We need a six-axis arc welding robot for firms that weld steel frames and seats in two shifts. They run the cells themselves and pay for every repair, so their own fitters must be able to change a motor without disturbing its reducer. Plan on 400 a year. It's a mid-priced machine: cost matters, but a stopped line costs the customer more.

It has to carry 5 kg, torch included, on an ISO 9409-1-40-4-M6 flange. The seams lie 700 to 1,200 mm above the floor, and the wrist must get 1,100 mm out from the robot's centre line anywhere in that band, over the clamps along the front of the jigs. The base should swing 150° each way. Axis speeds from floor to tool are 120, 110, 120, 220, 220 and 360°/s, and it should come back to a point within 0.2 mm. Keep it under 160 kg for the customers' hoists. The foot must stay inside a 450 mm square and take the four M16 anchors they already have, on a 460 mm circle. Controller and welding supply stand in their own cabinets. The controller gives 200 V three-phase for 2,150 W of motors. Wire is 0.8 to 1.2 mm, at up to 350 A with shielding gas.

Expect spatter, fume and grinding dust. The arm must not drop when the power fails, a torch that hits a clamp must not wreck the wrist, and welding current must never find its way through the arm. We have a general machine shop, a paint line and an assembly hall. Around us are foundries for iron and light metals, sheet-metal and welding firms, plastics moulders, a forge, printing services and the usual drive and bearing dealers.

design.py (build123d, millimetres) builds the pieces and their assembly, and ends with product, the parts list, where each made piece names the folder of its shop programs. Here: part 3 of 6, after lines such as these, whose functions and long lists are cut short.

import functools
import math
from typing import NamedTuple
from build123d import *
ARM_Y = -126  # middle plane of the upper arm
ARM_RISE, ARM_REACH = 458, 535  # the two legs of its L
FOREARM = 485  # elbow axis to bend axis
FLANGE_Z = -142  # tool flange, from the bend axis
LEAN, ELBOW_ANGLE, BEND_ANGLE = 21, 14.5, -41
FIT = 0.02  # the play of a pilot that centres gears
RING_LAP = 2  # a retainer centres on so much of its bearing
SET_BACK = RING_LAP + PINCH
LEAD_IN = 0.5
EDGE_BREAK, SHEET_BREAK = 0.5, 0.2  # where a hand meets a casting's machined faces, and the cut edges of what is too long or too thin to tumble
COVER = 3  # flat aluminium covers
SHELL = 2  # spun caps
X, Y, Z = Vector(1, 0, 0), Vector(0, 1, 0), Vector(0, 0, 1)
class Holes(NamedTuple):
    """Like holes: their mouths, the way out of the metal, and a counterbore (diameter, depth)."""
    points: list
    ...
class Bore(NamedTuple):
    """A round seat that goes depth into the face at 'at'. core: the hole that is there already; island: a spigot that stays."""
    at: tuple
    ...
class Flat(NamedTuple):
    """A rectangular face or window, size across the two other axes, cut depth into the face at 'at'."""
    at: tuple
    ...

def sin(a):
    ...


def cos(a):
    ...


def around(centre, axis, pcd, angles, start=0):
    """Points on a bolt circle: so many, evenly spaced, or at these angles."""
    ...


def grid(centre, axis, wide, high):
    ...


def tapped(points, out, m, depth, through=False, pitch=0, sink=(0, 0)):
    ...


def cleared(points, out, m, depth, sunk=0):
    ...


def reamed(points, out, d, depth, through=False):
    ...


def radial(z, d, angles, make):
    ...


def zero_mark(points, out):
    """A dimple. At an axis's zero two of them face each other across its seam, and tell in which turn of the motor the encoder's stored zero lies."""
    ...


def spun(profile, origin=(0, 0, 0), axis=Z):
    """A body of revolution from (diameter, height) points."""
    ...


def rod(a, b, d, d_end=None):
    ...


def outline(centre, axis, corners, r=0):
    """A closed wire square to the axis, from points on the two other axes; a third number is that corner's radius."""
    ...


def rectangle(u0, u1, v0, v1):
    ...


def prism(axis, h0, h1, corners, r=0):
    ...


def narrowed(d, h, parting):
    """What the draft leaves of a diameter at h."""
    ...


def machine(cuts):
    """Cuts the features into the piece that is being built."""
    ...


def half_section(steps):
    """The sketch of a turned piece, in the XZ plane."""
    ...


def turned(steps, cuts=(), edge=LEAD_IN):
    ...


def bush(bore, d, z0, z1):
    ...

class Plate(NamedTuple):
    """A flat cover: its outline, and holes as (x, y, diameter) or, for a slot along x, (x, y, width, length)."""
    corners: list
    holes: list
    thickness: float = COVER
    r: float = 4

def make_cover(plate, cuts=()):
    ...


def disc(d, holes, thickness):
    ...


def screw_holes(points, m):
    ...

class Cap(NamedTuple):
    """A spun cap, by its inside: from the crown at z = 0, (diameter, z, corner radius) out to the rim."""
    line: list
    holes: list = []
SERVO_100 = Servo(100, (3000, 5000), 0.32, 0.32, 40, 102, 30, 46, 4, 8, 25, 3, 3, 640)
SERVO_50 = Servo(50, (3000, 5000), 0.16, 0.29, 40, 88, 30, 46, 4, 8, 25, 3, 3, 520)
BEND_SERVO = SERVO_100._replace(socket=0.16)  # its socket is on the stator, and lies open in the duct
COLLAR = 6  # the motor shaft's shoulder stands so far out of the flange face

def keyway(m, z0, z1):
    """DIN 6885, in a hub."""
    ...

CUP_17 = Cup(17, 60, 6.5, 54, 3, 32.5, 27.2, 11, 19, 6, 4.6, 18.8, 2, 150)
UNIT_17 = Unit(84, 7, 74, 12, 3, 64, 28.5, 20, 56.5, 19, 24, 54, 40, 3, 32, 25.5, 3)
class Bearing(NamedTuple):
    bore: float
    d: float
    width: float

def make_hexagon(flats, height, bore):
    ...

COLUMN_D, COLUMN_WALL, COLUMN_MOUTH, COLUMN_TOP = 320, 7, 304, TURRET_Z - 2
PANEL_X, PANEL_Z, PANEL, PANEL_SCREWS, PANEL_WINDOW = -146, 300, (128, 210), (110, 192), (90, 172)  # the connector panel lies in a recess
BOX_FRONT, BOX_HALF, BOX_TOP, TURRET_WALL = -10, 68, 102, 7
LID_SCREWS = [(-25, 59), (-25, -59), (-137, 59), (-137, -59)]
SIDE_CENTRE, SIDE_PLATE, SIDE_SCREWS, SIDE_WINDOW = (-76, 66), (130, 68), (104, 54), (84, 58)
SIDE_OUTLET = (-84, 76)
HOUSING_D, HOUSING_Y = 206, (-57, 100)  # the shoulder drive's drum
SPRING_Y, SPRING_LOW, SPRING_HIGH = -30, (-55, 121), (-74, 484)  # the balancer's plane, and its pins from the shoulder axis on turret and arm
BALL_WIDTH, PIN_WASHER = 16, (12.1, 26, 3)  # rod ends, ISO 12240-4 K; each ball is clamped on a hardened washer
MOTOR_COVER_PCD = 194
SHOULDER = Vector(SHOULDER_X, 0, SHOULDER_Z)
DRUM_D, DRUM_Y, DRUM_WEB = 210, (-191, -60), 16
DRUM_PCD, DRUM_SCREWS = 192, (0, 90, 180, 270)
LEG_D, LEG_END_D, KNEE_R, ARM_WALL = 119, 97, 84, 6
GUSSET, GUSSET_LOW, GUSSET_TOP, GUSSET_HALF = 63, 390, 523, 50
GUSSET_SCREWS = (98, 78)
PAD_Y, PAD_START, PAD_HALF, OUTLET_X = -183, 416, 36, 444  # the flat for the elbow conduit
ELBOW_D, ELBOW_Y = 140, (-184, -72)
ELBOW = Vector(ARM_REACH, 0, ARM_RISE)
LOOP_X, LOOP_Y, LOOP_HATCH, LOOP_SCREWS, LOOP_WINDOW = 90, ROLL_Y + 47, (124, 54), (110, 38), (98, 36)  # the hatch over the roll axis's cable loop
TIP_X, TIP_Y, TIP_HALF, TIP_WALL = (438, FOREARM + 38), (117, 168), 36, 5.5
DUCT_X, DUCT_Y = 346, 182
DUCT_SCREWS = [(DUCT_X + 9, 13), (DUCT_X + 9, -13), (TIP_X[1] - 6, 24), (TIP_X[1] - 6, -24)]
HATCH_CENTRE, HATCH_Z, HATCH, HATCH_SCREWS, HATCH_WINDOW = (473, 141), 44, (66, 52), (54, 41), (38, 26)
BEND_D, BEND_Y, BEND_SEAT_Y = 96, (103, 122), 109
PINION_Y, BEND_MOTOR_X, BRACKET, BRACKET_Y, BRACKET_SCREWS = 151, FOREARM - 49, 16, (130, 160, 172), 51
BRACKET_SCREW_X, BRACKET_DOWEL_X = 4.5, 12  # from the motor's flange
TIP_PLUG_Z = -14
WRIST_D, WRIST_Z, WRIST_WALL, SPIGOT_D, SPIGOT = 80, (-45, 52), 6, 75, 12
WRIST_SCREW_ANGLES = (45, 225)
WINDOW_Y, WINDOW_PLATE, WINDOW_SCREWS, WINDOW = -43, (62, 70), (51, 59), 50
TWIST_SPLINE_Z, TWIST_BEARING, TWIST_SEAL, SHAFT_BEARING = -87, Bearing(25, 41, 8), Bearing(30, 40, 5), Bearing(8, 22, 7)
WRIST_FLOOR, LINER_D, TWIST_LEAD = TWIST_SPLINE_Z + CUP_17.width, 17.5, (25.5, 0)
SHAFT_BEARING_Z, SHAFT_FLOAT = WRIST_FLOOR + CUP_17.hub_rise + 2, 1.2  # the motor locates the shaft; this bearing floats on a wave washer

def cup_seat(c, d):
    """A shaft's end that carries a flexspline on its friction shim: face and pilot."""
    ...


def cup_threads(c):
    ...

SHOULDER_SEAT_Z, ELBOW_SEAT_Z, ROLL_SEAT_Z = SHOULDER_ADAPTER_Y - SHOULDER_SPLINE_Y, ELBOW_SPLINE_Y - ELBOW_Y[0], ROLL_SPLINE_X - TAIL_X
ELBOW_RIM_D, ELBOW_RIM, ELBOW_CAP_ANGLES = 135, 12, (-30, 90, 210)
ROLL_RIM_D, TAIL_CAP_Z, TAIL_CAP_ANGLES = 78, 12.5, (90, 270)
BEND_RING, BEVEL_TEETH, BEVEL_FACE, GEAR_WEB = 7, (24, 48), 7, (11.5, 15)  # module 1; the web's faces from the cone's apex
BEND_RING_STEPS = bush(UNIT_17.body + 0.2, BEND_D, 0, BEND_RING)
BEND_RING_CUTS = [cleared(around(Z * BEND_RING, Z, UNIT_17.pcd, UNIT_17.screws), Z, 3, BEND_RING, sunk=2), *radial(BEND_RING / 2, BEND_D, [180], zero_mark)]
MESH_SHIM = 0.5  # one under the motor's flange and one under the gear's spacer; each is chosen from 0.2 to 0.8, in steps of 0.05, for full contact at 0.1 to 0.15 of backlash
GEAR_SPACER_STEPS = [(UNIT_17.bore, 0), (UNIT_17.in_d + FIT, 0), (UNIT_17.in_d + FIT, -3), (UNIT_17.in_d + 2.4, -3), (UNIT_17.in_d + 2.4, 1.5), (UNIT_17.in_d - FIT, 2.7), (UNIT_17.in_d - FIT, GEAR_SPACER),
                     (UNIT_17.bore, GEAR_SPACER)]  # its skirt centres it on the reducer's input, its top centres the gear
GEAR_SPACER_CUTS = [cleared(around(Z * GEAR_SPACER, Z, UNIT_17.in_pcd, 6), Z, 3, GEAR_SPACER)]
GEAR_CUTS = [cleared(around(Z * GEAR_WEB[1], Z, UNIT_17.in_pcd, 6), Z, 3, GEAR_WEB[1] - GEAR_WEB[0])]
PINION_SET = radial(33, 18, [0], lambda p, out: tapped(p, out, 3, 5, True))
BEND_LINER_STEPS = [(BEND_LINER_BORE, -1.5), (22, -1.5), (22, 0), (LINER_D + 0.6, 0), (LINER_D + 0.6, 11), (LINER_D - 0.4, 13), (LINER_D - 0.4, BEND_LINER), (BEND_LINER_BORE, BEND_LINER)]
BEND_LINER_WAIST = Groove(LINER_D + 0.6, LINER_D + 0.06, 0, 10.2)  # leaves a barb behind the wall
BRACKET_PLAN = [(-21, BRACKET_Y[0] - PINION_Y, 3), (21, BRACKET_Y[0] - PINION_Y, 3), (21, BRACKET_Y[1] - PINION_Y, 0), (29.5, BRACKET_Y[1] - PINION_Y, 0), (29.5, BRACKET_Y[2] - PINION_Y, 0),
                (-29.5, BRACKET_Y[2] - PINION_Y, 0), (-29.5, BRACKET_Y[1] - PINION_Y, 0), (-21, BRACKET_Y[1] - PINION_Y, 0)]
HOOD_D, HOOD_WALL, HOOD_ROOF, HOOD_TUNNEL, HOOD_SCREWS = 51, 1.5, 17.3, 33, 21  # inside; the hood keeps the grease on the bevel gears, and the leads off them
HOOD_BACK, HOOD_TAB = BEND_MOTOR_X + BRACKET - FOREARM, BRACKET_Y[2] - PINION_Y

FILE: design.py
HOOD_CUTS = [cleared([Vector(HOOD_BACK - BRACKET / 2, s * HOOD_SCREWS / 2, HOOD_TAB + HOOD_WALL) for s in (1, -1)], Z, 3, HOOD_WALL), Holes([Z * (HOOD_ROOF + HOOD_WALL)], Z, LINER_D + 0.3, HOOD_WALL),
             Holes([Vector(HOOD_D / 2 + HOOD_WALL, -TIP_PLUG_Z, 0)], X, 5, 9)]
BRACKET_EAR = BRACKET_Y[2] - BRACKET_Y[1]
BRACKET_PIN, BRACKET_SLOT = (Vector(s * BRACKET_SCREWS / 2, HOOD_TAB, BRACKET - BRACKET_DOWEL_X) for s in (1, -1))
BRACKET_CUTS = [Bore(Z * BRACKET, Z, SERVO_100.pilot, BRACKET + 0.5, lead=LEAD_IN), tapped(around(Z * BRACKET, Z, SERVO_100.pcd, 2, 135), Z, 4, BRACKET, True),
                *[Holes([Vector(s * 21, BRACKET_Y[1] - PINION_Y, BRACKET)], Z, 4, BRACKET) for s in (1, -1)],  # reliefs for the cutter
                cleared([Vector(s * BRACKET_SCREWS / 2, HOOD_TAB, BRACKET - BRACKET_SCREW_X) for s in (1, -1)], Y, 4, BRACKET_EAR),
                reamed([BRACKET_PIN], Y, 3, BRACKET_EAR, True), Flat(BRACKET_SLOT, Y, (4, 3), BRACKET_EAR + 0.5, 1.49),  # a hole and a slot, so that both dowels go in
                tapped([Vector(s * HOOD_SCREWS / 2, HOOD_TAB, BRACKET / 2) for s in (1, -1)], Y, 3, 5.5)]


def make_bend_ring():
    return turned(BEND_RING_STEPS, BEND_RING_CUTS)


def make_gear_spacer():
    return turned(GEAR_SPACER_STEPS, GEAR_SPACER_CUTS)


def make_bend_liner():
    return turned(BEND_LINER_STEPS, [BEND_LINER_WAIST])


def make_bend_motor_bracket():
    with BuildPart() as bracket:
        extrude(Face(outline((0, 0, 0), Z, BRACKET_PLAN)), BRACKET, dir=Z)
        machine(BRACKET_CUTS)
    return bracket.part


def make_gear_hood():
    """In the bevel gear's frame: it stands on the reducer's back, and butts on the motor's bracket."""
    w, low, half = HOOD_WALL, BEND_SEAT_Y + UNIT_17.depth - PINION_Y + 0.2, HOOD_TUNNEL / 2
    def room(out, z0, z1, back):
        return [rod(Z * z0, Z * z1, HOOD_D + 2 * out), prism(Z, z0, z1, rectangle(back, 0, -half - out, half + out))]
    with BuildPart() as hood:
        add(room(w, low, HOOD_ROOF + w, HOOD_BACK))
        add(rod((15, -TIP_PLUG_Z, 0), (HOOD_D / 2 + w, -TIP_PLUG_Z, 0), 10))  # spout behind the grease plug
        add(room(0, low - 1, HOOD_ROOF, HOOD_BACK - 1), mode=Mode.SUBTRACT)
        add([prism(Z, low - w, low, rectangle(HOOD_BACK, 0, *sorted((s * 10, s * (half + w))))) - rod(Z * (low - 2), Z, UNIT_17.body + 0.6) for s in (1, -1)])  # floor, beside the pinion's hub
        add(prism(Y, -half - w, half + w, [(HOOD_BACK + 3, HOOD_ROOF + w), (HOOD_BACK + w, HOOD_TAB + w), (HOOD_BACK - BRACKET + 3, HOOD_TAB + w), (HOOD_BACK - BRACKET + 3, HOOD_TAB), (HOOD_BACK, HOOD_TAB), (HOOD_BACK, HOOD_ROOF + w)]))
        machine(HOOD_CUTS)
    return hood.part


def bevel_teeth(teeth, mate, start):
    """Straight teeth of module 1 about Z, their apex at the origin; and the root cone's heel and toe as (diameter, z)."""
    cone_angle, scale_down = math.atan2(teeth, mate), 1 - BEVEL_FACE / math.hypot(teeth / 2, mate / 2)
    up, virtual = Vector(math.cos(cone_angle), 0, -math.sin(cone_angle)), teeth / 2 / math.cos(cone_angle)
    def involute(r):
        a = math.acos(min(virtual * cos(20) / r, 1))
        return math.tan(a) - a
    def flank(height, side):
        r = virtual + height
        angle = (math.pi / 4 - 0.05) / virtual + involute(virtual) - involute(r)
        return Vector(teeth / 2, side * r * math.sin(angle), mate / 2) + up * (r * math.cos(angle) - virtual)
    heel = [flank(h, 1) for h in (-1.5, -0.5, 0.2, 1)] + [flank(h, -1) for h in (1, 0.2, -0.5, -1.5)]
    tooth = Solid.make_loft([Wire.make_polygon(heel), Wire.make_polygon([p * scale_down for p in heel])], ruled=True)
    root = Vector(teeth / 2, 0, mate / 2) - up * 1.25
    return [tooth.moved(Rot(0, 0, start + 360 * k / teeth)) for k in range(teeth)], (2 * root.X + 0.2 * up.Z * -1, root.Z + 0.1 * up.X), (2 * root.X * scale_down, root.Z * scale_down)


def make_bevel_pinion():
    m, back = BEND_SERVO, FOREARM - BEND_MOTOR_X + MESH_SHIM - COLLAR
    teeth, heel, toe = bevel_teeth(*BEVEL_TEETH, 0)
    with BuildPart() as pinion:
        add(spun([(m.shaft, toe[1]), toe, heel, (18, heel[1] + 1), (18, back), (m.shaft, back)]))
        add(teeth)
        add(keyway(m, heel[1], 50), mode=Mode.SUBTRACT)
        machine(PINION_SET)
    return pinion.part


def make_bevel_gear():
    teeth, heel, toe = bevel_teeth(*reversed(BEVEL_TEETH), 180 / BEVEL_TEETH[1])
    with BuildPart() as gear:
        add(spun([(UNIT_17.bore, GEAR_WEB[0]), (UNIT_17.in_d, GEAR_WEB[0]), (UNIT_17.in_d, toe[1]), toe, heel, (heel[0] - 1, GEAR_WEB[1]), (UNIT_17.bore, GEAR_WEB[1])]))
        add(teeth)
        machine(GEAR_CUTS)
    return gear.part


# ---------------------------------------------------------------- twist drive, in its reducer's frame but for the sleeve and the flange
TWIST_NUT_ROOM, TWIST_NUT, TWIST_NUT_EDGE = 8, (TWIST_BEARING.bore, 33, 7), 0.2  # between bearing and flexspline, an M25 x 1 nut clamps the inner ring
TWIST_PITCH, TWIST_THREAD = 1, TWIST_NUT_ROOM + 1.2
TWIST_NUT_SET = radial(TWIST_NUT[2] / 2, TWIST_NUT[1], (45, 135), lambda p, out: tapped(p, out, 3, (TWIST_NUT[1] - TWIST_NUT[0]) / 2, True))  # two brass-tipped set screws lock it on the thread
TWIST_NUT_HOLES = Holes(around(Z * TWIST_NUT[2], Z, 29, 4), Z, 2, TWIST_NUT[2])  # for a pin spanner
TWIST_BEARING_Z, TOOL_Z = CUP_17.low - TWIST_NUT_ROOM - TWIST_BEARING.width, FLANGE_Z - TWIST_SPLINE_Z
TWIST_RING, TWIST_FACE, TWIST_SUNK = (70, 9, 58, 3, 6, 30), TWIST_BEARING_Z + SET_BACK, 14  # the housing's screws are captive, and can slide back flush with the spline
KEY_HOLE = 4  # through retainer and seat ring to those screws
TWIST_KEY_HOLES = Holes(around(Z * -TWIST_RING[1], Z, CUP_17.pcd, 6), -Z, KEY_HOLE, TWIST_RING[1] + RING_LAP)
TWIST_MARK = -22.5
TOOL_D, TOOL_THICK, TOOL_PCD, TOOL_RECESS = 50, 8, 40, 25  # ISO 9409-1-40-4-M6
SEAT_RING_D, SEAT_RING_FLANGE, SEAT_RING_NECK, SEAT_RING_BORE = 64, 4, 45.5, 35  # the bearing's steel seat: its flange centres it, and carries the retainer's clamp into the housing
SEAT_RING_Z, SEAT_RING_SHOULDER = TWIST_FACE + SEAT_RING_FLANGE, TWIST_BEARING_Z + TWIST_BEARING.width
SEAT_RING_TOP = SEAT_RING_SHOULDER + SEAT_RING_FLANGE
TWIST_HOUSING_STEPS = [(SEAT_RING_D, TWIST_FACE), (70, TWIST_FACE), (70, 2), (CUP_17.d, 2), (CUP_17.d, 0), (45, 0), (45, SEAT_RING_TOP + 2), (SEAT_RING_NECK + 0.5, SEAT_RING_TOP + 1),
                       (SEAT_RING_NECK + 0.5, SEAT_RING_Z), (SEAT_RING_D, SEAT_RING_Z)]
SEAT_RING_STEPS = [(TWIST_BEARING.d, TWIST_FACE), (SEAT_RING_D - FIT, TWIST_FACE), (SEAT_RING_D - FIT, SEAT_RING_Z), (SEAT_RING_NECK, SEAT_RING_Z), (SEAT_RING_NECK, SEAT_RING_TOP), (SEAT_RING_BORE, SEAT_RING_TOP),
                   (SEAT_RING_BORE, SEAT_RING_SHOULDER), (TWIST_BEARING.d, SEAT_RING_SHOULDER)]
SEAT_RING_CUTS = [cleared(around(Z * TWIST_FACE, Z, TWIST_RING[2], *TWIST_RING[4:]), -Z, 3, SEAT_RING_FLANGE), Holes(around(Z * TWIST_FACE, Z, CUP_17.pcd, 6), -Z, KEY_HOLE, SEAT_RING_FLANGE)]
TWIST_HOUSING_CUTS = [cleared(around(Z * SEAT_RING_Z, Z, CUP_17.pcd, 6), -Z, 3, -SEAT_RING_Z, sunk=TWIST_SUNK), tapped(around(Z * SEAT_RING_Z, Z, TWIST_RING[2], *TWIST_RING[4:]), -Z, 3, 9.5)]
TOOL_FLANGE_STEPS = [(0, TOOL_Z + 5), (TOOL_RECESS, TOOL_Z + 5), (TOOL_RECESS, TOOL_Z), (TOOL_D, TOOL_Z), (TOOL_D, TOOL_Z + TOOL_THICK), (TWIST_SEAL.bore, TOOL_Z + TOOL_THICK), (TWIST_SEAL.bore, TWIST_BEARING_Z),
                     (TWIST_BEARING.bore, TWIST_BEARING_Z), *cup_seat(CUP_17, TWIST_BEARING.bore)]
TOOL_FLANGE_CUTS = [tapped(around(Z * TOOL_Z, Z, TOOL_PCD, 4, 45), -Z, 6, TOOL_THICK, True), reamed(around(Z * TOOL_Z, Z, TOOL_PCD, [0]), -Z, 6, TOOL_THICK, True), cup_threads(CUP_17),
                    *radial(TOOL_Z + TOOL_THICK / 2, TOOL_D, [TWIST_MARK], zero_mark)]
SHAFT_END, SHAFT_SHOULDER, COUPLING_TOP = CUP_17.motor_z - SERVO_50.shaft_length, SHAFT_BEARING_Z + SHAFT_BEARING.width - TWIST_SPLINE_Z, WRIST_Z[1] - COLLAR - TWIST_SPLINE_Z
COUPLING_D, SHAFT_KEY, SHAFT_KEY_Z = 17, (3, 3, 14), 1.5  # form A of DIN 6885; 3 wide, as on the 8 mm servo shafts that the reducer's hub is bored for
TWIST_SHAFT_STEPS = [(0, SHAFT_END), (SERVO_50.shaft, SHAFT_END), (SERVO_50.shaft, SHAFT_SHOULDER), (11, SHAFT_SHOULDER), (11, COUPLING_TOP - 28), (COUPLING_D, COUPLING_TOP - 25), (COUPLING_D, COUPLING_TOP),
                     (SERVO_50.shaft, COUPLING_TOP), (SERVO_50.shaft, COUPLING_TOP - 21), (0, COUPLING_TOP - 23.4)]
COUPLING_SET = radial(COUPLING_TOP - 9, COUPLING_D, (0, 90), lambda p, out: tapped(p, out, 4, (COUPLING_D - SERVO_50.shaft) / 2, True))
TWIST_SHAFT_CUTS = [tapped([Z * SHAFT_END], -Z, 3, 7), Flat((0, SERVO_50.shaft / 2, SHAFT_KEY_Z), Y, (SHAFT_KEY[0], SHAFT_KEY[2]), 1.8, 1.49), *COUPLING_SET]
SLEEVE_D, SLEEVE_Z = 79, (-129, WRIST_Z[0] - 0.3)
SLEEVE_STEPS = [(71, SLEEVE_Z[0]), (74, SLEEVE_Z[0]), (77.5, SLEEVE_Z[0] + 2), (SLEEVE_D, SLEEVE_Z[0] + 5), (SLEEVE_D, SLEEVE_Z[1]), (SPIGOT_D, SLEEVE_Z[1]), (SPIGOT_D, SLEEVE_Z[0] + 6), (71, SLEEVE_Z[0] + 3)]
SLEEVE_CUTS = radial(WRIST_Z[0] - SPIGOT / 2, SLEEVE_D, WRIST_SCREW_ANGLES, lambda p, out: cleared(p, out, 4, SHELL))
SLEEVE_MARK = radial(SLEEVE_Z[0] + 7, SLEEVE_D, [TWIST_MARK], lambda p, out: Holes(p, out, 2, SHELL))


def make_twist_housing():
    return turned(TWIST_HOUSING_STEPS, TWIST_HOUSING_CUTS)


def make_seat_ring():
    return turned(SEAT_RING_STEPS, SEAT_RING_CUTS)


def make_tool_flange():
    return turned(TOOL_FLANGE_STEPS, TOOL_FLANGE_CUTS)


def make_twist_nut():
    return turned(bush(*TWIST_NUT[:2], 0, TWIST_NUT[2]), [TWIST_NUT_HOLES, *TWIST_NUT_SET], TWIST_NUT_EDGE)


NUT_SET_D = 3  # thread, major diameter
NUT_SET_L = 4  # length with the tip
NUT_SET_PITCH = 0.5  # thread pitch, coarse
NUT_SET_KEY = 1.5  # hexagon socket, across flats
NUT_SET_SOCKET = 1.2  # socket depth
NUT_SET_TIP = 1.4  # tip diameter
NUT_SET_OUT = 0.7  # how far the tip stands out
NUT_SET_IN = 0.8  # how deep the tip sits in the screw


def make_nut_set_screw():
    up = (Align.CENTER, Align.CENTER, Align.MIN)
    with BuildPart() as screw:
        with Locations((0, 0, NUT_SET_OUT)):
            Cylinder(NUT_SET_D / 2, NUT_SET_L - NUT_SET_OUT, align=up)
        chamfer(screw.edges().filter_by(GeomType.CIRCLE), 0.6 * NUT_SET_PITCH)
        with Locations((0, 0, NUT_SET_OUT)):
            Cylinder(NUT_SET_TIP / 2, NUT_SET_IN, align=up, mode=Mode.SUBTRACT)
        with BuildSketch(Plane.XY.offset(NUT_SET_L)):
            RegularPolygon(NUT_SET_KEY / 2, 6, major_radius=False)
        extrude(amount=-NUT_SET_SOCKET, mode=Mode.SUBTRACT)
    return screw.part


def make_nut_set_tip():
    with BuildPart() as tip:
        Cylinder(NUT_SET_TIP / 2, NUT_SET_OUT + NUT_SET_IN, align=(Align.CENTER, Align.CENTER, Align.MIN))
        chamfer(tip.edges().sort_by(Axis.Z)[0], 0.08 * NUT_SET_TIP)
    return tip.part


def make_wave_washer(bore=17.8, d=21.6, thick=0.3):
    wave = (SHAFT_FLOAT - thick) / 2
    rims = [Edge.make_spline([(size / 2 * cos(a), size / 2 * sin(a), wave + wave * cos(3 * a)) for a in range(0, 360, 10)], periodic=True) for size in (bore, d)]
    with BuildPart() as washer:
        extrude(Face.make_surface_from_curves(*rims), thick, dir=Z)
    return washer.part


def make_twist_shaft():
    return turned(TWIST_SHAFT_STEPS, TWIST_SHAFT_CUTS)


def make_key():
    wide, high, long = SHAFT_KEY
    with BuildPart() as key:
        add(prism(Y, 0, high, rectangle(-wide / 2, wide / 2, -long / 2, long / 2), 1.49))
    return key.part


def make_wrist_sleeve():
    return turned(SLEEVE_STEPS, SLEEVE_CUTS + SLEEVE_MARK)


# ---------------------------------------------------------------- caps and covers
def cap_screws(depth, from_rim, inside, angles, m):
    return radial(depth - from_rim, inside + 2 * SHELL, angles, lambda p, out: cleared(p, out, m, SHELL))


WRIST_CAP_DEPTH, ELBOW_CAP_DEPTH, TAIL_CAP_DEPTH, MOTOR_COVER_DEPTH, CAP_GAP = 108, 84, 118, 104, 0.3
COVER_LEAD = Vector(74 + SHELL, 0, MOTOR_COVER_DEPTH / 2)  # where the shoulder motor's lead comes in
WRIST_CAP = Cap([(68, 0, 26), (SPIGOT_D, 60, 80), (SPIGOT_D, WRIST_CAP_DEPTH, 0)], cap_screws(WRIST_CAP_DEPTH, SPIGOT / 2 - CAP_GAP, SPIGOT_D, [-a for a in WRIST_SCREW_ANGLES], 4))
ELBOW_CAP = Cap([(102, 0, 12), (ELBOW_RIM_D + 0.2, 66, 30), (ELBOW_RIM_D + 0.2, ELBOW_CAP_DEPTH, 0)], cap_screws(ELBOW_CAP_DEPTH, ELBOW_RIM / 2 - CAP_GAP, ELBOW_RIM_D + 0.2, [-a for a in ELBOW_CAP_ANGLES], 4))
TAIL_CAP = Cap([(62, 0, 14), (ROLL_RIM_D + 0.2, 80, 60), (ROLL_RIM_D + 0.2, TAIL_CAP_DEPTH, 0)], cap_screws(TAIL_CAP_DEPTH, TAIL_CAP_Z - ROLL_SEAT_Z - CAP_GAP, ROLL_RIM_D + 0.2, TAIL_CAP_ANGLES, 3))
COVER_LEAD_WAY = Vector(MOTOR_COVER_DEPTH, 0, -24).normalized()
MOTOR_COVER = Cap([(124, 0, 14), (172, MOTOR_COVER_DEPTH, 6), (HOUSING_D - 3, MOTOR_COVER_DEPTH, 0)],
                  [cleared(around(Z * (MOTOR_COVER_DEPTH - SHELL), Z, MOTOR_COVER_PCD, 4, 45), -Z, 4, SHELL), Holes([COVER_LEAD], COVER_LEAD_WAY, 16, SHELL + 0.5)])
LID_GLAND, CONDUIT_HOLE, SWIVEL_FLANGE_PCD, SWIVEL_FLANGE_SCREWS = (-48, 28), 25.5, 52, (3, 75)
LID = Plate([(BOX_FRONT, -BOX_HALF), (BOX_FRONT, BOX_HALF), (-146, BOX_HALF), (-158, 30, 60), (-161, 0, 60), (-158, -30, 60), (-146, -BOX_HALF)], [*screw_holes(LID_SCREWS, 4), (*LID_GLAND, 20.5)])
SIDE_COVER = Plate(rectangle(-SIDE_PLATE[0] / 2, SIDE_PLATE[0] / 2, -SIDE_PLATE[1] / 2, SIDE_PLATE[1] / 2),
                   [*screw_holes(grid((0, 0, 0), Z, *SIDE_SCREWS), 4), (SIDE_OUTLET[0] - SIDE_CENTRE[0], SIDE_OUTLET[1] - SIDE_CENTRE[1], CONDUIT_HOLE)])
DRUM_COVER = disc(DRUM_D - 3, [*screw_holes(around((0, 0, 0), Z, DRUM_PCD, DRUM_SCREWS), 4), (0, 0, 42)], COVER)
DRUM_COVER_CUTS = [tapped(around(Z * COVER, Z, SWIVEL_FLANGE_PCD, *SWIVEL_FLANGE_SCREWS), Z, 3, COVER, True)]
HATCH_COVER = Plate(rectangle(-HATCH[0] / 2, HATCH[0] / 2, -HATCH[1] / 2, HATCH[1] / 2), screw_holes(grid((0, 0, 0), Z, *HATCH_SCREWS), 4))
DUCT_COVER = Plate([(DUCT_X, 8 - TIP_HALF, 18), (DUCT_X + 50, -TIP_HALF, 30), (TIP_X[1], -TIP_HALF), (TIP_X[1], TIP_HALF), (DUCT_X + 50, TIP_HALF, 30), (DUCT_X, TIP_HALF - 8, 18)], screw_holes(DUCT_SCREWS, 4))

WRIST_COVER = Plate(rectangle(-WINDOW_PLATE[0] / 2, WINDOW_PLATE[0] / 2, -WINDOW_PLATE[1] / 2, WINDOW_PLATE[1] / 2), screw_holes(grid((0, 0, 0), Z, *WINDOW_SCREWS), 4))
LOOM_PLUG_X, LOOM_PLUG, LOOM_FOOT = 63, (20, 12, 12), 14.5  # the wrist loom's connector stands on the hatch and comes out with it; each half is so wide, long and high
LOOM_THREADS = tapped(around((0, 0, 0), Z, 12, 2), Z, 3, 7)
LOOP_COVER = Plate(rectangle(-LOOP_HATCH[0] / 2, LOOP_HATCH[0] / 2, -LOOP_HATCH[1] / 2, LOOP_HATCH[1] / 2), screw_holes(grid((0, 0, 0), Z, *LOOP_SCREWS), 4)
                   + screw_holes([p + X * (LOOM_PLUG_X - LOOP_X) for p in LOOM_THREADS.points], 3))


class Socket(NamedTuple):
    """MIL-C-5015 box socket: its place on the panel, its sizes, and its contacts as (circle, number)."""
    y: float
    d: float
    screws: float
    flange: float
    contacts: tuple


POWER, SIGNAL = Socket(-56, 44, 39.7, 51, ((29, 18), (20, 12), (11, 6), (0, 1))), Socket(0, 38, 34.9, 44.5, ((23, 14), (14, 8), (5, 2)))  # shells 28 and 24: neither takes the other's plug
BOARD, BOARD_Y, BOARD_SCREWS, BOARD_POST, BOARD_THICK = (78, 58), 53, (68, 48), 10, 1.6
SIGNAL_PLUG, ENCODER_PLUGS = Vector(0, 23, BOARD_THICK + 2), [Vector(x, y, BOARD_THICK + 2) for y in (13, 3) for x in (-22, 0, 22)]  # on the board
CELL_AT, CELL_HOLES = (-26, -19), [(2.75, 6, 2.64), (49.25, -6, 2.64)]  # the AA holder's plus pin, and its fixing holes from there
PANEL_THICK, EARTH_STUD = 5, (-36, -24)
SERVICE_COVER = Plate(rectangle(-PANEL[0] / 2, PANEL[0] / 2, -PANEL[1] / 2, PANEL[1] / 2), screw_holes(grid((0, 0, 0), Z, *PANEL_SCREWS), 5), r=6)
PANEL_PLATE = Plate(rectangle(-PANEL[0] / 2, PANEL[0] / 2, -PANEL[1] / 2, PANEL[1] / 2),
                    [*screw_holes(grid((0, 0, 0), Z, *PANEL_SCREWS), 5), *[(0, s.y, s.d + 0.5) for s in (POWER, SIGNAL)]], PANEL_THICK, 6)
PANEL_CUTS = [tapped([p for s in (POWER, SIGNAL) for p in grid((0, s.y, PANEL_THICK), Z, s.screws, s.screws)], Z, 4, PANEL_THICK, True), tapped([Vector(*EARTH_STUD, PANEL_THICK)], Z, 5, PANEL_THICK, True),
              cleared(grid((0, BOARD_Y, PANEL_THICK), Z, *BOARD_SCREWS), Z, 3, PANEL_THICK)]
LABEL, LEG_LABEL, COLUMN_LABEL = 0.5, (LEG_D / 2 + 0.05, 110, 144), (COLUMN_D / 2 + 0.05, 38, 100)  # rating plates: radius, degrees, height
LEG_LABEL_Z, COLUMN_LABEL_Z = 174, 680
SERIAL_LABEL, SERIAL_LABEL_Z, WARNING_LABEL, WARNING_LABEL_AT = (COLUMN_LABEL[0], 28, 22), 630, (COLUMN_LABEL[0], 38, 110), (43, 680)  # the last: angle and height
SHOULDER_LABEL_Y, SHOULDER_LABEL_ANGLE = DRUM_Y[1] - 14, 3  # plates that show which way an axis counts
SHOULDER_LABEL = (narrowed(DRUM_D, SHOULDER_LABEL_Y, ARM_Y) / 2 + 0.1, 48, 16)
BEND_LABEL, BEND_LABEL_AT, TWIST_LABEL, TWIST_LABEL_AT = (WRIST_D / 2 + 0.05, 22, 40), (8, -15), (SLEEVE_D / 2 + 0.05, 54, 20), (-3, -116)


def make_rating_plate(r, degrees, height):
    with BuildPart() as plate:
        revolve(half_section(bush(2 * r, 2 * (r + LABEL), 0, height)), Axis.Z, degrees)
        chamfer(plate.faces().sort_by(SortBy.AREA)[-1].edges(), SHEET_BREAK)
    return plate.part


def make_board():
    holes = [(p.X, p.Y, 3.2) for p in grid((0, 0, 0), Z, *BOARD_SCREWS)] + [(CELL_AT[0] + x, CELL_AT[1] + y, d) for x, y, d in CELL_HOLES]
    return make_cover(Plate(rectangle(-BOARD[0] / 2, BOARD[0] / 2, -BOARD[1] / 2, BOARD[1] / 2), holes, BOARD_THICK, 0))


RING_TERMINAL_HOLE = 5.3  # hole in the ring
RING_TERMINAL_B = 9.5  # ring's outer diameter
RING_TERMINAL_T = 0.8  # ring thickness
RING_TERMINAL_F = 7.3  # from the stud's axis to the sleeve
RING_TERMINAL_H = 10.5  # sleeve length
RING_TERMINAL_BARREL = 4.0  # barrel's outer diameter; its bore is BARREL - 2 T
RING_TERMINAL_BARRELL = 4.8  # barrel length
RING_TERMINAL_SLEEVE = 4.9  # sleeve diameter before crimping


def make_ring_terminal_terminal():
    with BuildPart() as terminal:
        with BuildSketch():
            Circle(RING_TERMINAL_B / 2)
            with Locations((RING_TERMINAL_F / 2 - 0.1, 0)):
                Rectangle(RING_TERMINAL_F - 0.2, 0.85 * RING_TERMINAL_BARREL)  # the neck, which runs into the barrel
            Circle(RING_TERMINAL_HOLE / 2, mode=Mode.SUBTRACT)
        extrude(amount=RING_TERMINAL_T)
        with BuildSketch(Plane.YZ.offset(RING_TERMINAL_F - 0.8)):
            with Locations((0, RING_TERMINAL_BARREL / 2)):
                Circle(RING_TERMINAL_BARREL / 2)
                Circle(RING_TERMINAL_BARREL / 2 - RING_TERMINAL_T, mode=Mode.SUBTRACT)
        extrude(amount=RING_TERMINAL_BARRELL)
    return terminal.part


def make_ring_terminal_sleeve():
    with BuildPart() as sleeve:
        with BuildSketch(Plane.YZ.offset(RING_TERMINAL_F)):
            with Locations((0, RING_TERMINAL_BARREL / 2)):
                Circle(RING_TERMINAL_SLEEVE / 2)
                Circle(RING_TERMINAL_BARREL / 2 + 0.03, mode=Mode.SUBTRACT)
        extrude(amount=RING_TERMINAL_H)
        fillet(sleeve.edges().filter_by(GeomType.CIRCLE).group_by(Axis.X)[-1].sort_by(SortBy.RADIUS)[-1], 0.2)
    return sleeve.part


def make_socket(s):
    with BuildPart() as socket:
        add(prism(Z, 0, 3, rectangle(*[k * s.flange / 2 for k in (-1, 1, -1, 1)]), 4))
        add(spun([(0, -16), (s.d - 4, -16), (s.d - 4, 0), (s.d, 0), (s.d, 22), (s.d - 6, 22), (s.d - 6, 8), (0, 8)]))
        add(prism(Z, 8, 22, rectangle(-1.5, 1.5, s.d / 2 - 5, s.d / 2 - 2)))  # key
        add([rod(p, p + Z * 9, 1.6) for pcd, n in s.contacts for p in around(Z * 8, Z, pcd, n, 0)])
        machine([cleared(grid(Z * 3, Z, s.screws, s.screws), Z, 4, 3)])
    return socket.part


def make_loom_connector(socket):
    """It hangs under z = 0; the plug comes from -Y."""
    wide, long, high = LOOM_PLUG
    with BuildPart() as half:
        add(prism(Y, *((0, long) if socket else (-long, 0)), rectangle(-wide / 2, wide / 2, -LOOM_FOOT - high, -LOOM_FOOT), 1))
        if socket:
            add(prism(Z, -LOOM_FOOT, 0, rectangle(1 - wide / 2, wide / 2 - 1, -5, 5), 1))
            machine([LOOM_THREADS])
    return half.part


# ---------------------------------------------------------------- conduits and glands
SHOULDER_CONDUIT, ELBOW_CONDUIT, CONDUIT_RIB = (28, 23.6), (24, 19.6), 8  # outside, bore; pitch of the ribs
GLAND_LENGTH, GLAND_SOCKET = 26, 14
SLEEVED_RIBS = (*range(3, 9), *range(23, 30))  # the elbow conduit has two chafing sleeves
LID_GLAND_SIZES = (20, 9, 14.5, 26, 24)  # thread, its length, bore, diameter, height
LEAD, BIG_LEAD, SWIVEL_LEAD, SHOULDER_LEAD = 7, 8, 10, 12  # the hybrid cables of the wrist's motors, the elbow's, the swivel's, and the shoulder's in its sleeve
FLEX_LEAD = 2.6  # through roll and bend, power, brake and encoder each have a greased twist of high-flex ETFE cores, without a jacket
LEAD_CLIP = Vector(0, 14, SHOULDER_LEAD / 2 + 2)  # the middle of the clip's loop, from its screw
SIDE_GLAND_SIZES, ELBOW_GLAND_SIZES = (25, 10, 19, 35, GLAND_LENGTH, SHOULDER_CONDUIT[0] + 0.2), (25, 10, 19, 33, GLAND_LENGTH, ELBOW_CONDUIT[0] + 0.2)
SWIVEL_ELBOW_R, SWIVEL_ELBOW_D, SWIVEL_COLLAR, SWIVEL_FLANGE, SWIVEL_ANGLE = 37, 35, 30, (64, 6), 128
SWIVEL_FLANGE_CUTS = [cleared(around(Z * SWIVEL_FLANGE[1], Z, SWIVEL_FLANGE_PCD, *SWIVEL_FLANGE_SCREWS), Z, 3, SWIVEL_FLANGE[1], sunk=3)]
COVER_FACE = DRUM_Y[0] - COVER
CLIP_STAND = 4  # the conduit passes over the head of its clip's screw
CLIP_R, CLIP_Y = ELBOW_RIM_D / 2 + 0.1 + SHELL + CLIP_STAND + ELBOW_CONDUIT[0] / 2, ELBOW_Y[0] - ELBOW_RIM / 2 - 10


def shoulder_conduit_path():
    way = Vector(cos(SWIVEL_ANGLE), 0, -sin(SWIVEL_ANGLE))
    start = Vector(SIDE_OUTLET[0], -BOX_HALF - COVER - GLAND_LENGTH, SIDE_OUTLET[1])
    end = SHOULDER + Y * (COVER_FACE - 4 - SWIVEL_ELBOW_R) + way * (SWIVEL_ELBOW_R + SWIVEL_COLLAR)
    return Wire([Edge.make_line(start + Y * GLAND_SOCKET, start), Edge.make_spline([start, Vector(-74, -163, 60), Vector(-36, -208, 44), Vector(14, -231, 58), end], [-Y, -way]), Edge.make_line(end, end - way * GLAND_SOCKET)])


def elbow_conduit_path():
    start = Vector(OUTLET_X, PAD_Y + 1 - GLAND_LENGTH, ARM_RISE)
    end = ELBOW + Vector(CLIP_R * cos(ELBOW_CAP_ANGLES[0]), CLIP_Y - GLAND_SOCKET, CLIP_R * sin(ELBOW_CAP_ANGLES[0]))
    return Wire([Edge.make_line(start + Y * GLAND_SOCKET, start), Edge.make_spline([start, Vector(450, -256, 454), Vector(476, -300, 435), Vector(526, -316, 399), Vector(584, -294, 382), end], [-Y, Y], scale=False), Edge.make_line(end, end + Y * GLAND_SOCKET)])


def make_conduit(path, d, bore, sleeved=()):
    """sleeved: the ribs, counted from the start, that lie under a smooth chafing sleeve."""
    ribs, side, rings = round(path.length / CONDUIT_RIB), X, []
    for k, size in [(k + f, size) for k in range(ribs) for f, size in ((0, d), (0.36, d), (0.44, d - 3 * (k not in sleeved)), (0.92, d - 3 * (k not in sleeved)))] + [(ribs, d), (ribs + 0.36, d)]:
        way = path % (k / (ribs + 0.36))
        side = (side - way * side.dot(way)).normalized()
        rings.append((Plane(path @ (k / (ribs + 0.36)), x_dir=side, z_dir=way), size))
    skins = [[Wire.make_circle((size or full) / 2, plane) for plane, full in some] for size, some in ((0, rings), (bore, [*rings[:-2:4], rings[-1]]))]
    faces = [Face.make_surface_from_curves(a.edge(), b.edge()) for skin in skins for a, b in zip(skin, skin[1:])]
    with BuildPart() as conduit:
        add(Solid(Shell([*faces, *(Face(skins[0][k], [skins[1][k]]) for k in (0, -1))])).fix())
    return conduit.part


def claw(d, mouth):
    """A fitting's socket, from the mouth down, with the barb that catches in the conduit's first groove."""
    floor = mouth - GLAND_SOCKET
    return [(d, mouth), (d, floor + 6.4), (d - 1.6, floor + 4.6), (d - 1.6, floor + 4), (d, floor + 4), (d, floor)]


def make_gland(thread, reach, bore, d, length, socket=0):
    """A gland: its thread points to -z from the face at z = 0; socket: the conduit that it takes."""
    inside = [*claw(socket, length), (bore, length - GLAND_SOCKET)] if socket else [(bore + 3, length), (bore, length - 2)]
    with BuildPart() as gland:
        revolve(half_section([(bore, -reach), (thread, -reach), (thread, 0), (d - 2, 0), (d - 2, 7), (d, 7), (d, length - 3), (d - 2, length), *inside]), Axis.Z)
        add(make_hexagon(d - 1.5, 4, bore).moved(Pos(0, 0, 2)))
    return gland.part


def make_swivel_flange():
    d, thick = SWIVEL_FLANGE
    return turned(bush(SWIVEL_ELBOW_D + 0.2, d, 0, thick), SWIVEL_FLANGE_CUTS)


def make_swivel_elbow():
    """Its axis is Z, and it turns toward +X."""
    def tube(d):
        return [rod(Z * -4, Z * 4, d), Solid.revolve(Face(Wire.make_circle(d / 2, Plane.XY.offset(4))), 90, Axis((SWIVEL_ELBOW_R, 0, 4), Y))]
    with BuildPart() as elbow:
        add(tube(SWIVEL_ELBOW_D - 2))
        add(spun([(0, -4), (40, -4), (40, -0.2), (SWIVEL_ELBOW_D, -0.2), (SWIVEL_ELBOW_D, SWIVEL_FLANGE[1] + 0.2), (42, SWIVEL_FLANGE[1] + 0.2), (42, SWIVEL_FLANGE[1] + 4), (0, SWIVEL_FLANGE[1] + 4)]))
        add(tube(24), mode=Mode.SUBTRACT)
    return elbow.part


def make_swivel_collar():
    d, bore = SHOULDER_CONDUIT
    return turned([(bore, 0), (SWIVEL_ELBOW_D + 1, 0), (SWIVEL_ELBOW_D + 1, 6), (d + 4, 6), (d + 4, SWIVEL_COLLAR), *claw(d + 0.2, SWIVEL_COLLAR), (bore, SWIVEL_COLLAR - GLAND_SOCKET)])


def make_conduit_clip():
    """Its foot lies on z = 0 under the screw at the origin; the conduit runs along Y."""
    d = ELBOW_CONDUIT[0]
    with BuildPart() as clip:
        add(prism(Z, 0, 1.5, rectangle(-6, 6, -22, 5), 2))
        add(prism(Z, 0, 3, rectangle(-3, 3, -22, -10)))
        add(spun(bush(d + 0.1, d + 4, -22, -10), (0, 0, CLIP_STAND + d / 2), Y))
        machine([cleared([Z * 1.5], Z, 4, 1.5)])
    return clip.part


def make_lead_clip():
    """Its foot lies on z = 0 under the screw at the origin; the lead runs along X."""
    with BuildPart() as clip:
        add(prism(Z, 0, 2, rectangle(-6, 6, -6, LEAD_CLIP.Y + 2), 2))
        add(spun(bush(SHOULDER_LEAD, SHOULDER_LEAD + 3.6, -6, 6), LEAD_CLIP, X))
        add(rod(LEAD_CLIP - X * 7, LEAD_CLIP + X * 7, SHOULDER_LEAD + 0.2), mode=Mode.SUBTRACT)
        machine([cleared([Z * 2], Z, 5, 2)])
    return clip.part


def make_grommet():
    return turned([(12, -SHELL - 3), (21, -SHELL - 3), (21, -SHELL - 0.6), (16, -SHELL - 0.6), (16, 0.2), (21, 0.2), (21, 3), (12, 3)], edge=0.3)


# ---------------------------------------------------------------- balancer: z runs from the lower pin to the upper
SPRING_D, SPRING_WIRE, SPRING_COILS, SPRING_PITCH, SPRING_END = 58, 7, 25, 10, 52  # wound open so that it can be peened, and drawn at its stretched pitch from end to end
SPRING_FREE = 212  # its 21 free coils give 8.5 N/mm: 320 N here, 30 N at the least, and 1330 N (600 MPa) at full forward lean
SPRING_LINE = Vector(SPRING_HIGH[0] * cos(LEAN) + SPRING_HIGH[1] * sin(LEAN) - SPRING_LOW[0], 0, SPRING_HIGH[1] * cos(LEAN) - SPRING_HIGH[0] * sin(LEAN) - SPRING_LOW[1])
SPRING_R, SPRING_START = (SPRING_D - SPRING_WIRE) / 2, SPRING_LINE.length - SPRING_COILS * SPRING_PITCH - SPRING_END
PLUG_D, PLUG, PLUG_RIM, PLUG_NOSE = 48, 22, 4, 19  # two coils at each end are screwed on a plug
GROOVE_ROOT, GROOVE_TIP = SPRING_D - 2 * SPRING_WIRE - 0.2, 3  # the plugs' groove has flanks at 45 degrees
GUIDE_ROD_Z, GUIDE_ROD_THREAD, GUIDE_TUBE, GUIDE_TUBE_SEAT = (30, 293), 84, 180, 14
EYE_D, EYE_WIDTH, EYE_BALL, EYE_FEMALE, EYE_MALE = 30, 12, 22.2, 50, 54
LOWER_PLUG_STEPS = bush(0, PLUG_D, -PLUG_RIM, PLUG)
LOWER_PLUG_CUTS = [tapped([Z * PLUG], Z, 12, PLUG + PLUG_RIM, True)]
UPPER_PLUG_STEPS = [(0, GUIDE_TUBE_SEAT - PLUG), (18, GUIDE_TUBE_SEAT - PLUG), (18, -PLUG), (PLUG_D, -PLUG), (PLUG_D, PLUG_RIM), (34, PLUG_RIM), (34, PLUG_NOSE), (0, PLUG_NOSE)]
UPPER_PLUG_CUTS = [tapped([Z * PLUG_NOSE], Z, 12, PLUG_NOSE + PLUG - GUIDE_TUBE_SEAT, True)]
GUIDE_ROD_STEPS = bush(0, 12, *GUIDE_ROD_Z)
GUIDE_TUBE_STEPS = bush(12.2, 18.04, -GUIDE_TUBE, 0)


def make_spring():
    with BuildPart() as spring:
        with BuildLine() as coil:
            Helix(SPRING_PITCH, SPRING_COILS * SPRING_PITCH, SPRING_R)
        with BuildSketch(Plane(coil.line @ 0, z_dir=coil.line % 0)):
            Circle(SPRING_WIRE / 2)
        sweep(path=coil.line, is_frenet=True)
    return spring.part


def make_plug(steps, cuts):
    flank = (PLUG_D + 0.6 - GROOVE_ROOT) / 2 + GROOVE_TIP / 2
    section = half_section([(GROOVE_ROOT, -GROOVE_TIP / 2), (PLUG_D + 0.6, -flank), (PLUG_D + 0.6, flank), (GROOVE_ROOT, GROOVE_TIP / 2)])
    turn = Solid.sweep(section, Wire([Edge.make_helix(SPRING_PITCH, SPRING_PITCH, SPRING_R)]), is_frenet=True)
    with BuildPart() as plug:
        add(turned(steps, cuts))
        for k in range(-3, 3):
            add(turn.moved(Pos(0, 0, k * SPRING_PITCH)), mode=Mode.SUBTRACT)
    return plug.part


def make_lower_plug():
    return make_plug(LOWER_PLUG_STEPS, LOWER_PLUG_CUTS)


def make_upper_plug():
    return make_plug(UPPER_PLUG_STEPS, UPPER_PLUG_CUTS)


def make_guide_rod():
    return turned(GUIDE_ROD_STEPS)


def make_guide_tube():
    return turned(GUIDE_TUBE_STEPS)


def make_rod_end(female):
    """The ball's centre is the origin, its bore runs along Y, the shank points to +z."""
    with BuildPart() as eye:
        add(rod(Y * (-EYE_WIDTH / 2), Y * (EYE_WIDTH / 2), EYE_D))
        if female:
            add(spun([(0, 10), (11.5, 10), (15, 21), (17.5, 24), (17.5, EYE_FEMALE - 1), (0, EYE_FEMALE - 1)]) & prism(Z, 0, 60, rectangle(-10, 10, -10, 10)))
            add(make_hexagon(19, 6.5, 1).moved(Pos(0, 0, EYE_FEMALE - 6.5)))
            add(rod(Z * (EYE_FEMALE - 22), Z * EYE_FEMALE, 12), mode=Mode.SUBTRACT)
        else:
            add(spun([(0, 10), (11, 10), (12, 18), (12, EYE_MALE), (0, EYE_MALE)]))
        add(Solid.make_sphere(EYE_BALL / 2 + 0.03).moved(Rot(90, 0, 0)), mode=Mode.SUBTRACT)
    return eye.part


def make_rod_end_ball():
    with BuildPart() as ball:
        Sphere(EYE_BALL / 2, rotation=(90, 0, 0))
        Box(EYE_D, BALL_WIDTH, EYE_D, mode=Mode.INTERSECT)
        Cylinder(6.02, EYE_D, rotation=(90, 0, 0), mode=Mode.SUBTRACT)
    return ball.part


# ---------------------------------------------------------------- wire feeder: x runs up the bracket's slope, from the corner at the gusset
SLOPE, SLOPE_CORNER, SLOPE_LENGTH, BRACKET_THICK, BRACKET_BEND = 45, -66, 276, 5, 10
END_WALL, CHEEK, CHEEK_LOW, SUPPLY_Z, SUPPLY_HOLE = 86, 42, 20, 56, 25.5
FEEDER, FEEDER_D, WIRE_Y, FEEDER_SCREWS = Vector(-104, -124, 93), 150, -98, (76, 30)
VALVE_AT, BRUSHES = (-186, -160), ((-15, 20), (30, -22))
GUIDE_D, GUIDE_Y, GUIDE_BEND = 7, -168, 20
GUIDE_LINE = [(-170, -GUIDE_D / 2), (-285, -GUIDE_D / 2), (-463, -18), (-545, 36), (-612, 8), (-634, -16)]
BUSH_HOLE, FEEDER_BUSH, MOUNT_BUSH = 9, (24, 3), (13, 1.5)  # insulating bushes for M6, and their flanges
FEEDER_WASHER, MOUNT_WASHER = (6.4, 18, 1.6), (6.4, 12, 1.6)  # ISO 7093 and ISO 7089: they carry each screw's pull past the hole, to where steel backs the flange
STAY_POST, STAY_SPRING, STAY_EYE = 44, 122, 28
FEEDER_FOOT, SUPPLY = grid((FEEDER.X, -114, 0), Z, *FEEDER_SCREWS), Vector(-SLOPE_LENGTH, WIRE_Y - 12, SUPPLY_Z)
FEEDER_BASE, FEEDER_PAD = rectangle(FEEDER.X - 95, FEEDER.X + 95, -140, -88), 2  # the feeder is live, and stands on an insulating pad
FEEDER_INSULATOR, FEEDER_SEAT = Plate(FEEDER_BASE, screw_holes(FEEDER_FOOT, 6), FEEDER_PAD, 8), BRACKET_THICK + FEEDER_PAD
WIRE_INLET, ROLL_NIP, GAS_INLET, VALVE_OUTLET = Vector(FEEDER.X - 112, WIRE_Y, 62), 78, FEEDER + Vector(-92, -10, -21), Vector(-6, 4, 36)  # the wire runs straight from socket to outlet
FEEDER_BRACKET_CUTS = [cleared([(Rot(0, SLOPE, 0) * Pos(p)).position for p in grid((-SLOPE_CORNER, ARM_Y, BRACKET_THICK), Z, *GUSSET_SCREWS)], Vector(sin(SLOPE), 0, cos(SLOPE)), 6, BRACKET_THICK),
                       Holes(FEEDER_FOOT, -Z, BUSH_HOLE, BRACKET_THICK), cleared([Vector(*VALVE_AT, 0)], -Z, 5, BRACKET_THICK), Holes([SUPPLY], -X, SUPPLY_HOLE, BRACKET_THICK)]
FEEDER_OUTLET, VALVE_THREAD = Vector(FEEDER.X + 104, WIRE_Y, FEEDER.Z), tapped([Vector(0, 0, 0)], -Z, 5, 9)
FEEDER_THREADS = [tapped([p + Z * FEEDER_SEAT for p in FEEDER_FOOT], -Z, 6, 10, True), tapped([FEEDER_OUTLET], X, 16, 12, pitch=1.5)]


def bent_strip(axis, h0, h1, section):
    """A strip of the bracket's plate, with the edges of its cut faces broken."""
    with BuildPart() as strip:
        add(prism(axis, h0, h1, section))
        cut_faces = strip.faces().filter_by(lambda f: abs(f.normal_at().dot(axis)) > 0.5 or f.area < (BRACKET_THICK + 0.1) * (h1 - h0) and f.geom_type == GeomType.PLANE)
        chamfer(set(cut_faces.edges()), SHEET_BREAK)
    return strip.part


def make_feeder_bracket():
    t, r, y0, y1 = BRACKET_THICK, BRACKET_BEND, ARM_Y - GUSSET_HALF, ARM_Y + GUSSET_HALF
    top, x0, rise = GUSSET - SLOPE_CORNER, -SLOPE_LENGTH, t * math.tan(math.radians(SLOPE / 2))
    tip = (top * cos(SLOPE), -top * sin(SLOPE))
    side = [(x0, END_WALL, 0), (x0, 0, r + t), (0, 0, r), (*tip, 0), (tip[0] + t * sin(SLOPE), tip[1] + t * cos(SLOPE), 0), (rise, t, r + t), (x0 + t, t, r), (x0 + t, END_WALL, 0)]
    cheek = [(x0, y0 + t, 0), (x0, y0 - r - t, r + t), (x0 + CHEEK, y0 - r - t, 0), (x0 + CHEEK, y0 - r, 0), (x0 + t, y0 - r, r), (x0 + t, y0 + t, 0)]
    with BuildPart() as bracket:
        add(bent_strip(Y, y0, y1, side))
        add(bent_strip(Z, CHEEK_LOW, END_WALL, cheek))
        machine(FEEDER_BRACKET_CUTS)
    return bracket.part


def make_guide_hook():
    with BuildPart() as hook:
        with BuildLine(Plane.XZ) as path:
            FilletPolyline(*GUIDE_LINE, radius=GUIDE_BEND)
        with BuildSketch(Plane(path.line @ 0, z_dir=path.line % 0)):
            Circle(GUIDE_D / 2)
        sweep(path=path.line)
    return hook.part


def make_feeder_motor():
    """A flat printed-armature motor; its axis is Z."""
    with BuildPart() as motor:
        revolve(half_section([(0, 0), (FEEDER_D - 8, 0), (FEEDER_D, 4), (FEEDER_D, 20), (FEEDER_D - 6, 24), (120, 26), (114, 37), (106, 40), (54, 41), (50, 43), (22, 43), (18, 46), (0, 46)]), Axis.Z)
        add([rod(p, p + Z * 5, 7) for p in around(Z * 23, Z, FEEDER_D - 16, 4, 45)])
        add([rod((x, y, 38), (x, y, 46), d) for x, y, d in (*[(*c, 24) for c in BRUSHES], (-8, -25, 14))])
    return motor.part


def make_feeder_frame():
    x, y, z = FEEDER
    with BuildPart() as body:
        add(prism(Z, FEEDER_SEAT, FEEDER_SEAT + 10, FEEDER_BASE, 8))
        add(prism(Y, y, y + 12, [(x - 95, 10, 0), (x + 100, 10, 0), (x + 116, 26, 6), (x + 70, 34, 6), (x + 66, z - 20, 6), (x + 104, z - 18, 3), (x + 104, z + 18, 3), (x + 50, z + 34, 8), (x - 50, z + 34, 8), (x - 116, z + 2, 12), (x - 112, z - 30, 10), (x - 84, z - 44, 6)]))
        add(rod((x, y, ROLL_NIP - 20), (x, WIRE_Y - 6, ROLL_NIP - 20), 60))
        add(rod(GAS_INLET, GAS_INLET + Y * 11, 9))
        add(prism(X, x + 74, x + 104, rectangle(y + 6, WIRE_Y + 16, z - 17, z + 17), 4))
        add(prism(X, x - 112, x - 88, rectangle(y + 6, WIRE_Y + 10, WIRE_INLET.Z - 8, WIRE_INLET.Z + 12), 4))
        add(prism(Y, y + 6, WIRE_Y - 6, rectangle(x - 40, x + 44, z - 2, z + 32), 6))  # pressure arm
        add(rod(WIRE_INLET - X, FEEDER_OUTLET, 2), mode=Mode.SUBTRACT)
        machine(FEEDER_THREADS)
    return body.part


def make_feeder_roll(d):
    return turned([(0, -6), (d, -6), (d, -0.8), (d - 1.4, 0), (d, 0.8), (d, 6), (12, 6), (12, 10), (0, 10)])


def make_pressure_handle():
    return turned([(0, 0), (10, 0), (10, 36), (24, 38), (24, 90), (21, 93), (0, 93)])


def make_torch_connector():
    return turned([(0, -11), (16, -11), (16, 0), (30, 0), (34, 3), (34, 92), (22, 120), (0, 120)])


def make_supply_socket():
    return turned([(0, -BRACKET_THICK - 12), (25, -BRACKET_THICK - 12), (25, 0), (36, 0), (36, 8), (30, 8), (30, 24), (42, 26), (42, 42), (0, 42)])


def make_gas_valve():
    with BuildPart() as valve:
        add(prism(Z, 0, 26, rectangle(-14, 14, -11, 11), 2))
        add([rod((-34, 0, 16), (-14, 0, 16), 9), rod(VALVE_OUTLET - Z * 11, VALVE_OUTLET, 9), rod((14, 0, 15), (44, 0, 15), 18)])
        machine([VALVE_THREAD])
    return valve.part


def make_stay_post():
    return turned([(0, -8), (8, -8), (8, 0), (18, 0), (18, 6), (13, 6), (13, STAY_POST), (0, STAY_POST)])


def make_stay_spring():
    with BuildPart() as stay:
        revolve(half_section([(0, 0), *[(d, k * 4 + f) for k in range(STAY_SPRING // 4) for d, f in ((15, 0), (18, 1.2), (18, 2.8))], (15, STAY_SPRING), (0, STAY_SPRING)]), Axis.Z)
        with Locations((0, 0, STAY_SPRING + STAY_EYE / 2 + 1)):
            Torus(STAY_EYE / 2 + 2, 2, rotation=(0, 90, 0))
    return stay.part


TORCH_CABLE_D, SWITCH_LEAD_D, SWITCH_LEAD_R, SWITCH_LEAD_ANGLES = 16, 4, 10.5, (165, 195)
CABLE_TIE_BUNDLE = 20  # diameter of the bundle that it is drawn round
CABLE_TIE_W = 4.8  # strap width
CABLE_TIE_T = 1.3  # strap thickness
CABLE_TIE_HEAD_L = 8  # head length, along the strap
CABLE_TIE_HEAD_W = 7.9  # width over all, across the head
CABLE_TIE_HEAD_H = 5.6  # head height, outward from the bundle


def make_cable_tie():
    r = CABLE_TIE_BUNDLE / 2
    with BuildPart() as tie:
        with Locations((-r - CABLE_TIE_T / 2, 0, -r - CABLE_TIE_HEAD_H / 2)):
            Box(CABLE_TIE_HEAD_L, CABLE_TIE_HEAD_W, CABLE_TIE_HEAD_H)
            fillet(tie.edges().filter_by(Axis.Z), CABLE_TIE_HEAD_L / 5)
            fillet(tie.faces().sort_by(Axis.Z)[0].edges(), CABLE_TIE_T / 3)
            Box(CABLE_TIE_T * 2, CABLE_TIE_W + 0.6, CABLE_TIE_HEAD_H, mode=Mode.SUBTRACT)  # the slot for the tail
            Box(CABLE_TIE_T, CABLE_TIE_W, CABLE_TIE_HEAD_H)  # the tail, cut flush
        with BuildSketch(Plane.XZ):  # the strap leaves the head sideways and comes back down into it
            Circle(r + CABLE_TIE_T)
            with Locations((-(r + CABLE_TIE_T) / 2, -(r + CABLE_TIE_T) / 2)):
                Rectangle(r + CABLE_TIE_T, r + CABLE_TIE_T)
            Circle(r, mode=Mode.SUBTRACT)
            with Locations((-r / 2, -r / 2)):
                Rectangle(r, r, mode=Mode.SUBTRACT)
        extrude(amount=CABLE_TIE_W / 2, both=True)
    return tie.part


# ---------------------------------------------------------------- torch mount and torch; z = 0 is the tool flange
# The mount breaks away: a spring presses the arm's three domed pins into seats in the disc. From 9 N m, which is 32 N at the nozzle, the arm tilts or turns out of them,
# which draws it down the post on its pivot
INSULATOR_D, INSULATOR, MOUNT_D, MOUNT, MOUNT_POST, MOUNT_SUNK = 52, 6, 72, 11, 12, 6.5
TORCH_ARM_ANGLE, TORCH_ARM, TORCH_ARM_THICK, TORCH_ARM_WIDE, TORCH_R = 105, 154, 20, 24, 122
ARM_GAP = 1.5  # under the disc; the insulator, the bushes and this gap are a second barrier behind the torch's sleeve
SEAT_PCD, SEAT_D, DOME_R, SEAT_PIN = 62, 5, 5, (6, 8)  # the domes meet their seats at 30 degrees
PIVOT, PIVOT_BALL, PIVOT_RING, PIVOT_SHOULDER = Bearing(15, 26, 12), 22, 9, 2  # spherical plain bearing, ISO 12240-1 E
MOUNT_LIFT, MOUNT_TILT = 4, 5
MOUNT_SPRING_D, MOUNT_WIRE, MOUNT_COILS, MOUNT_SPRING_FREE = 42, 4.5, 2.5, 49  # 32 N/mm, 600 N as fitted
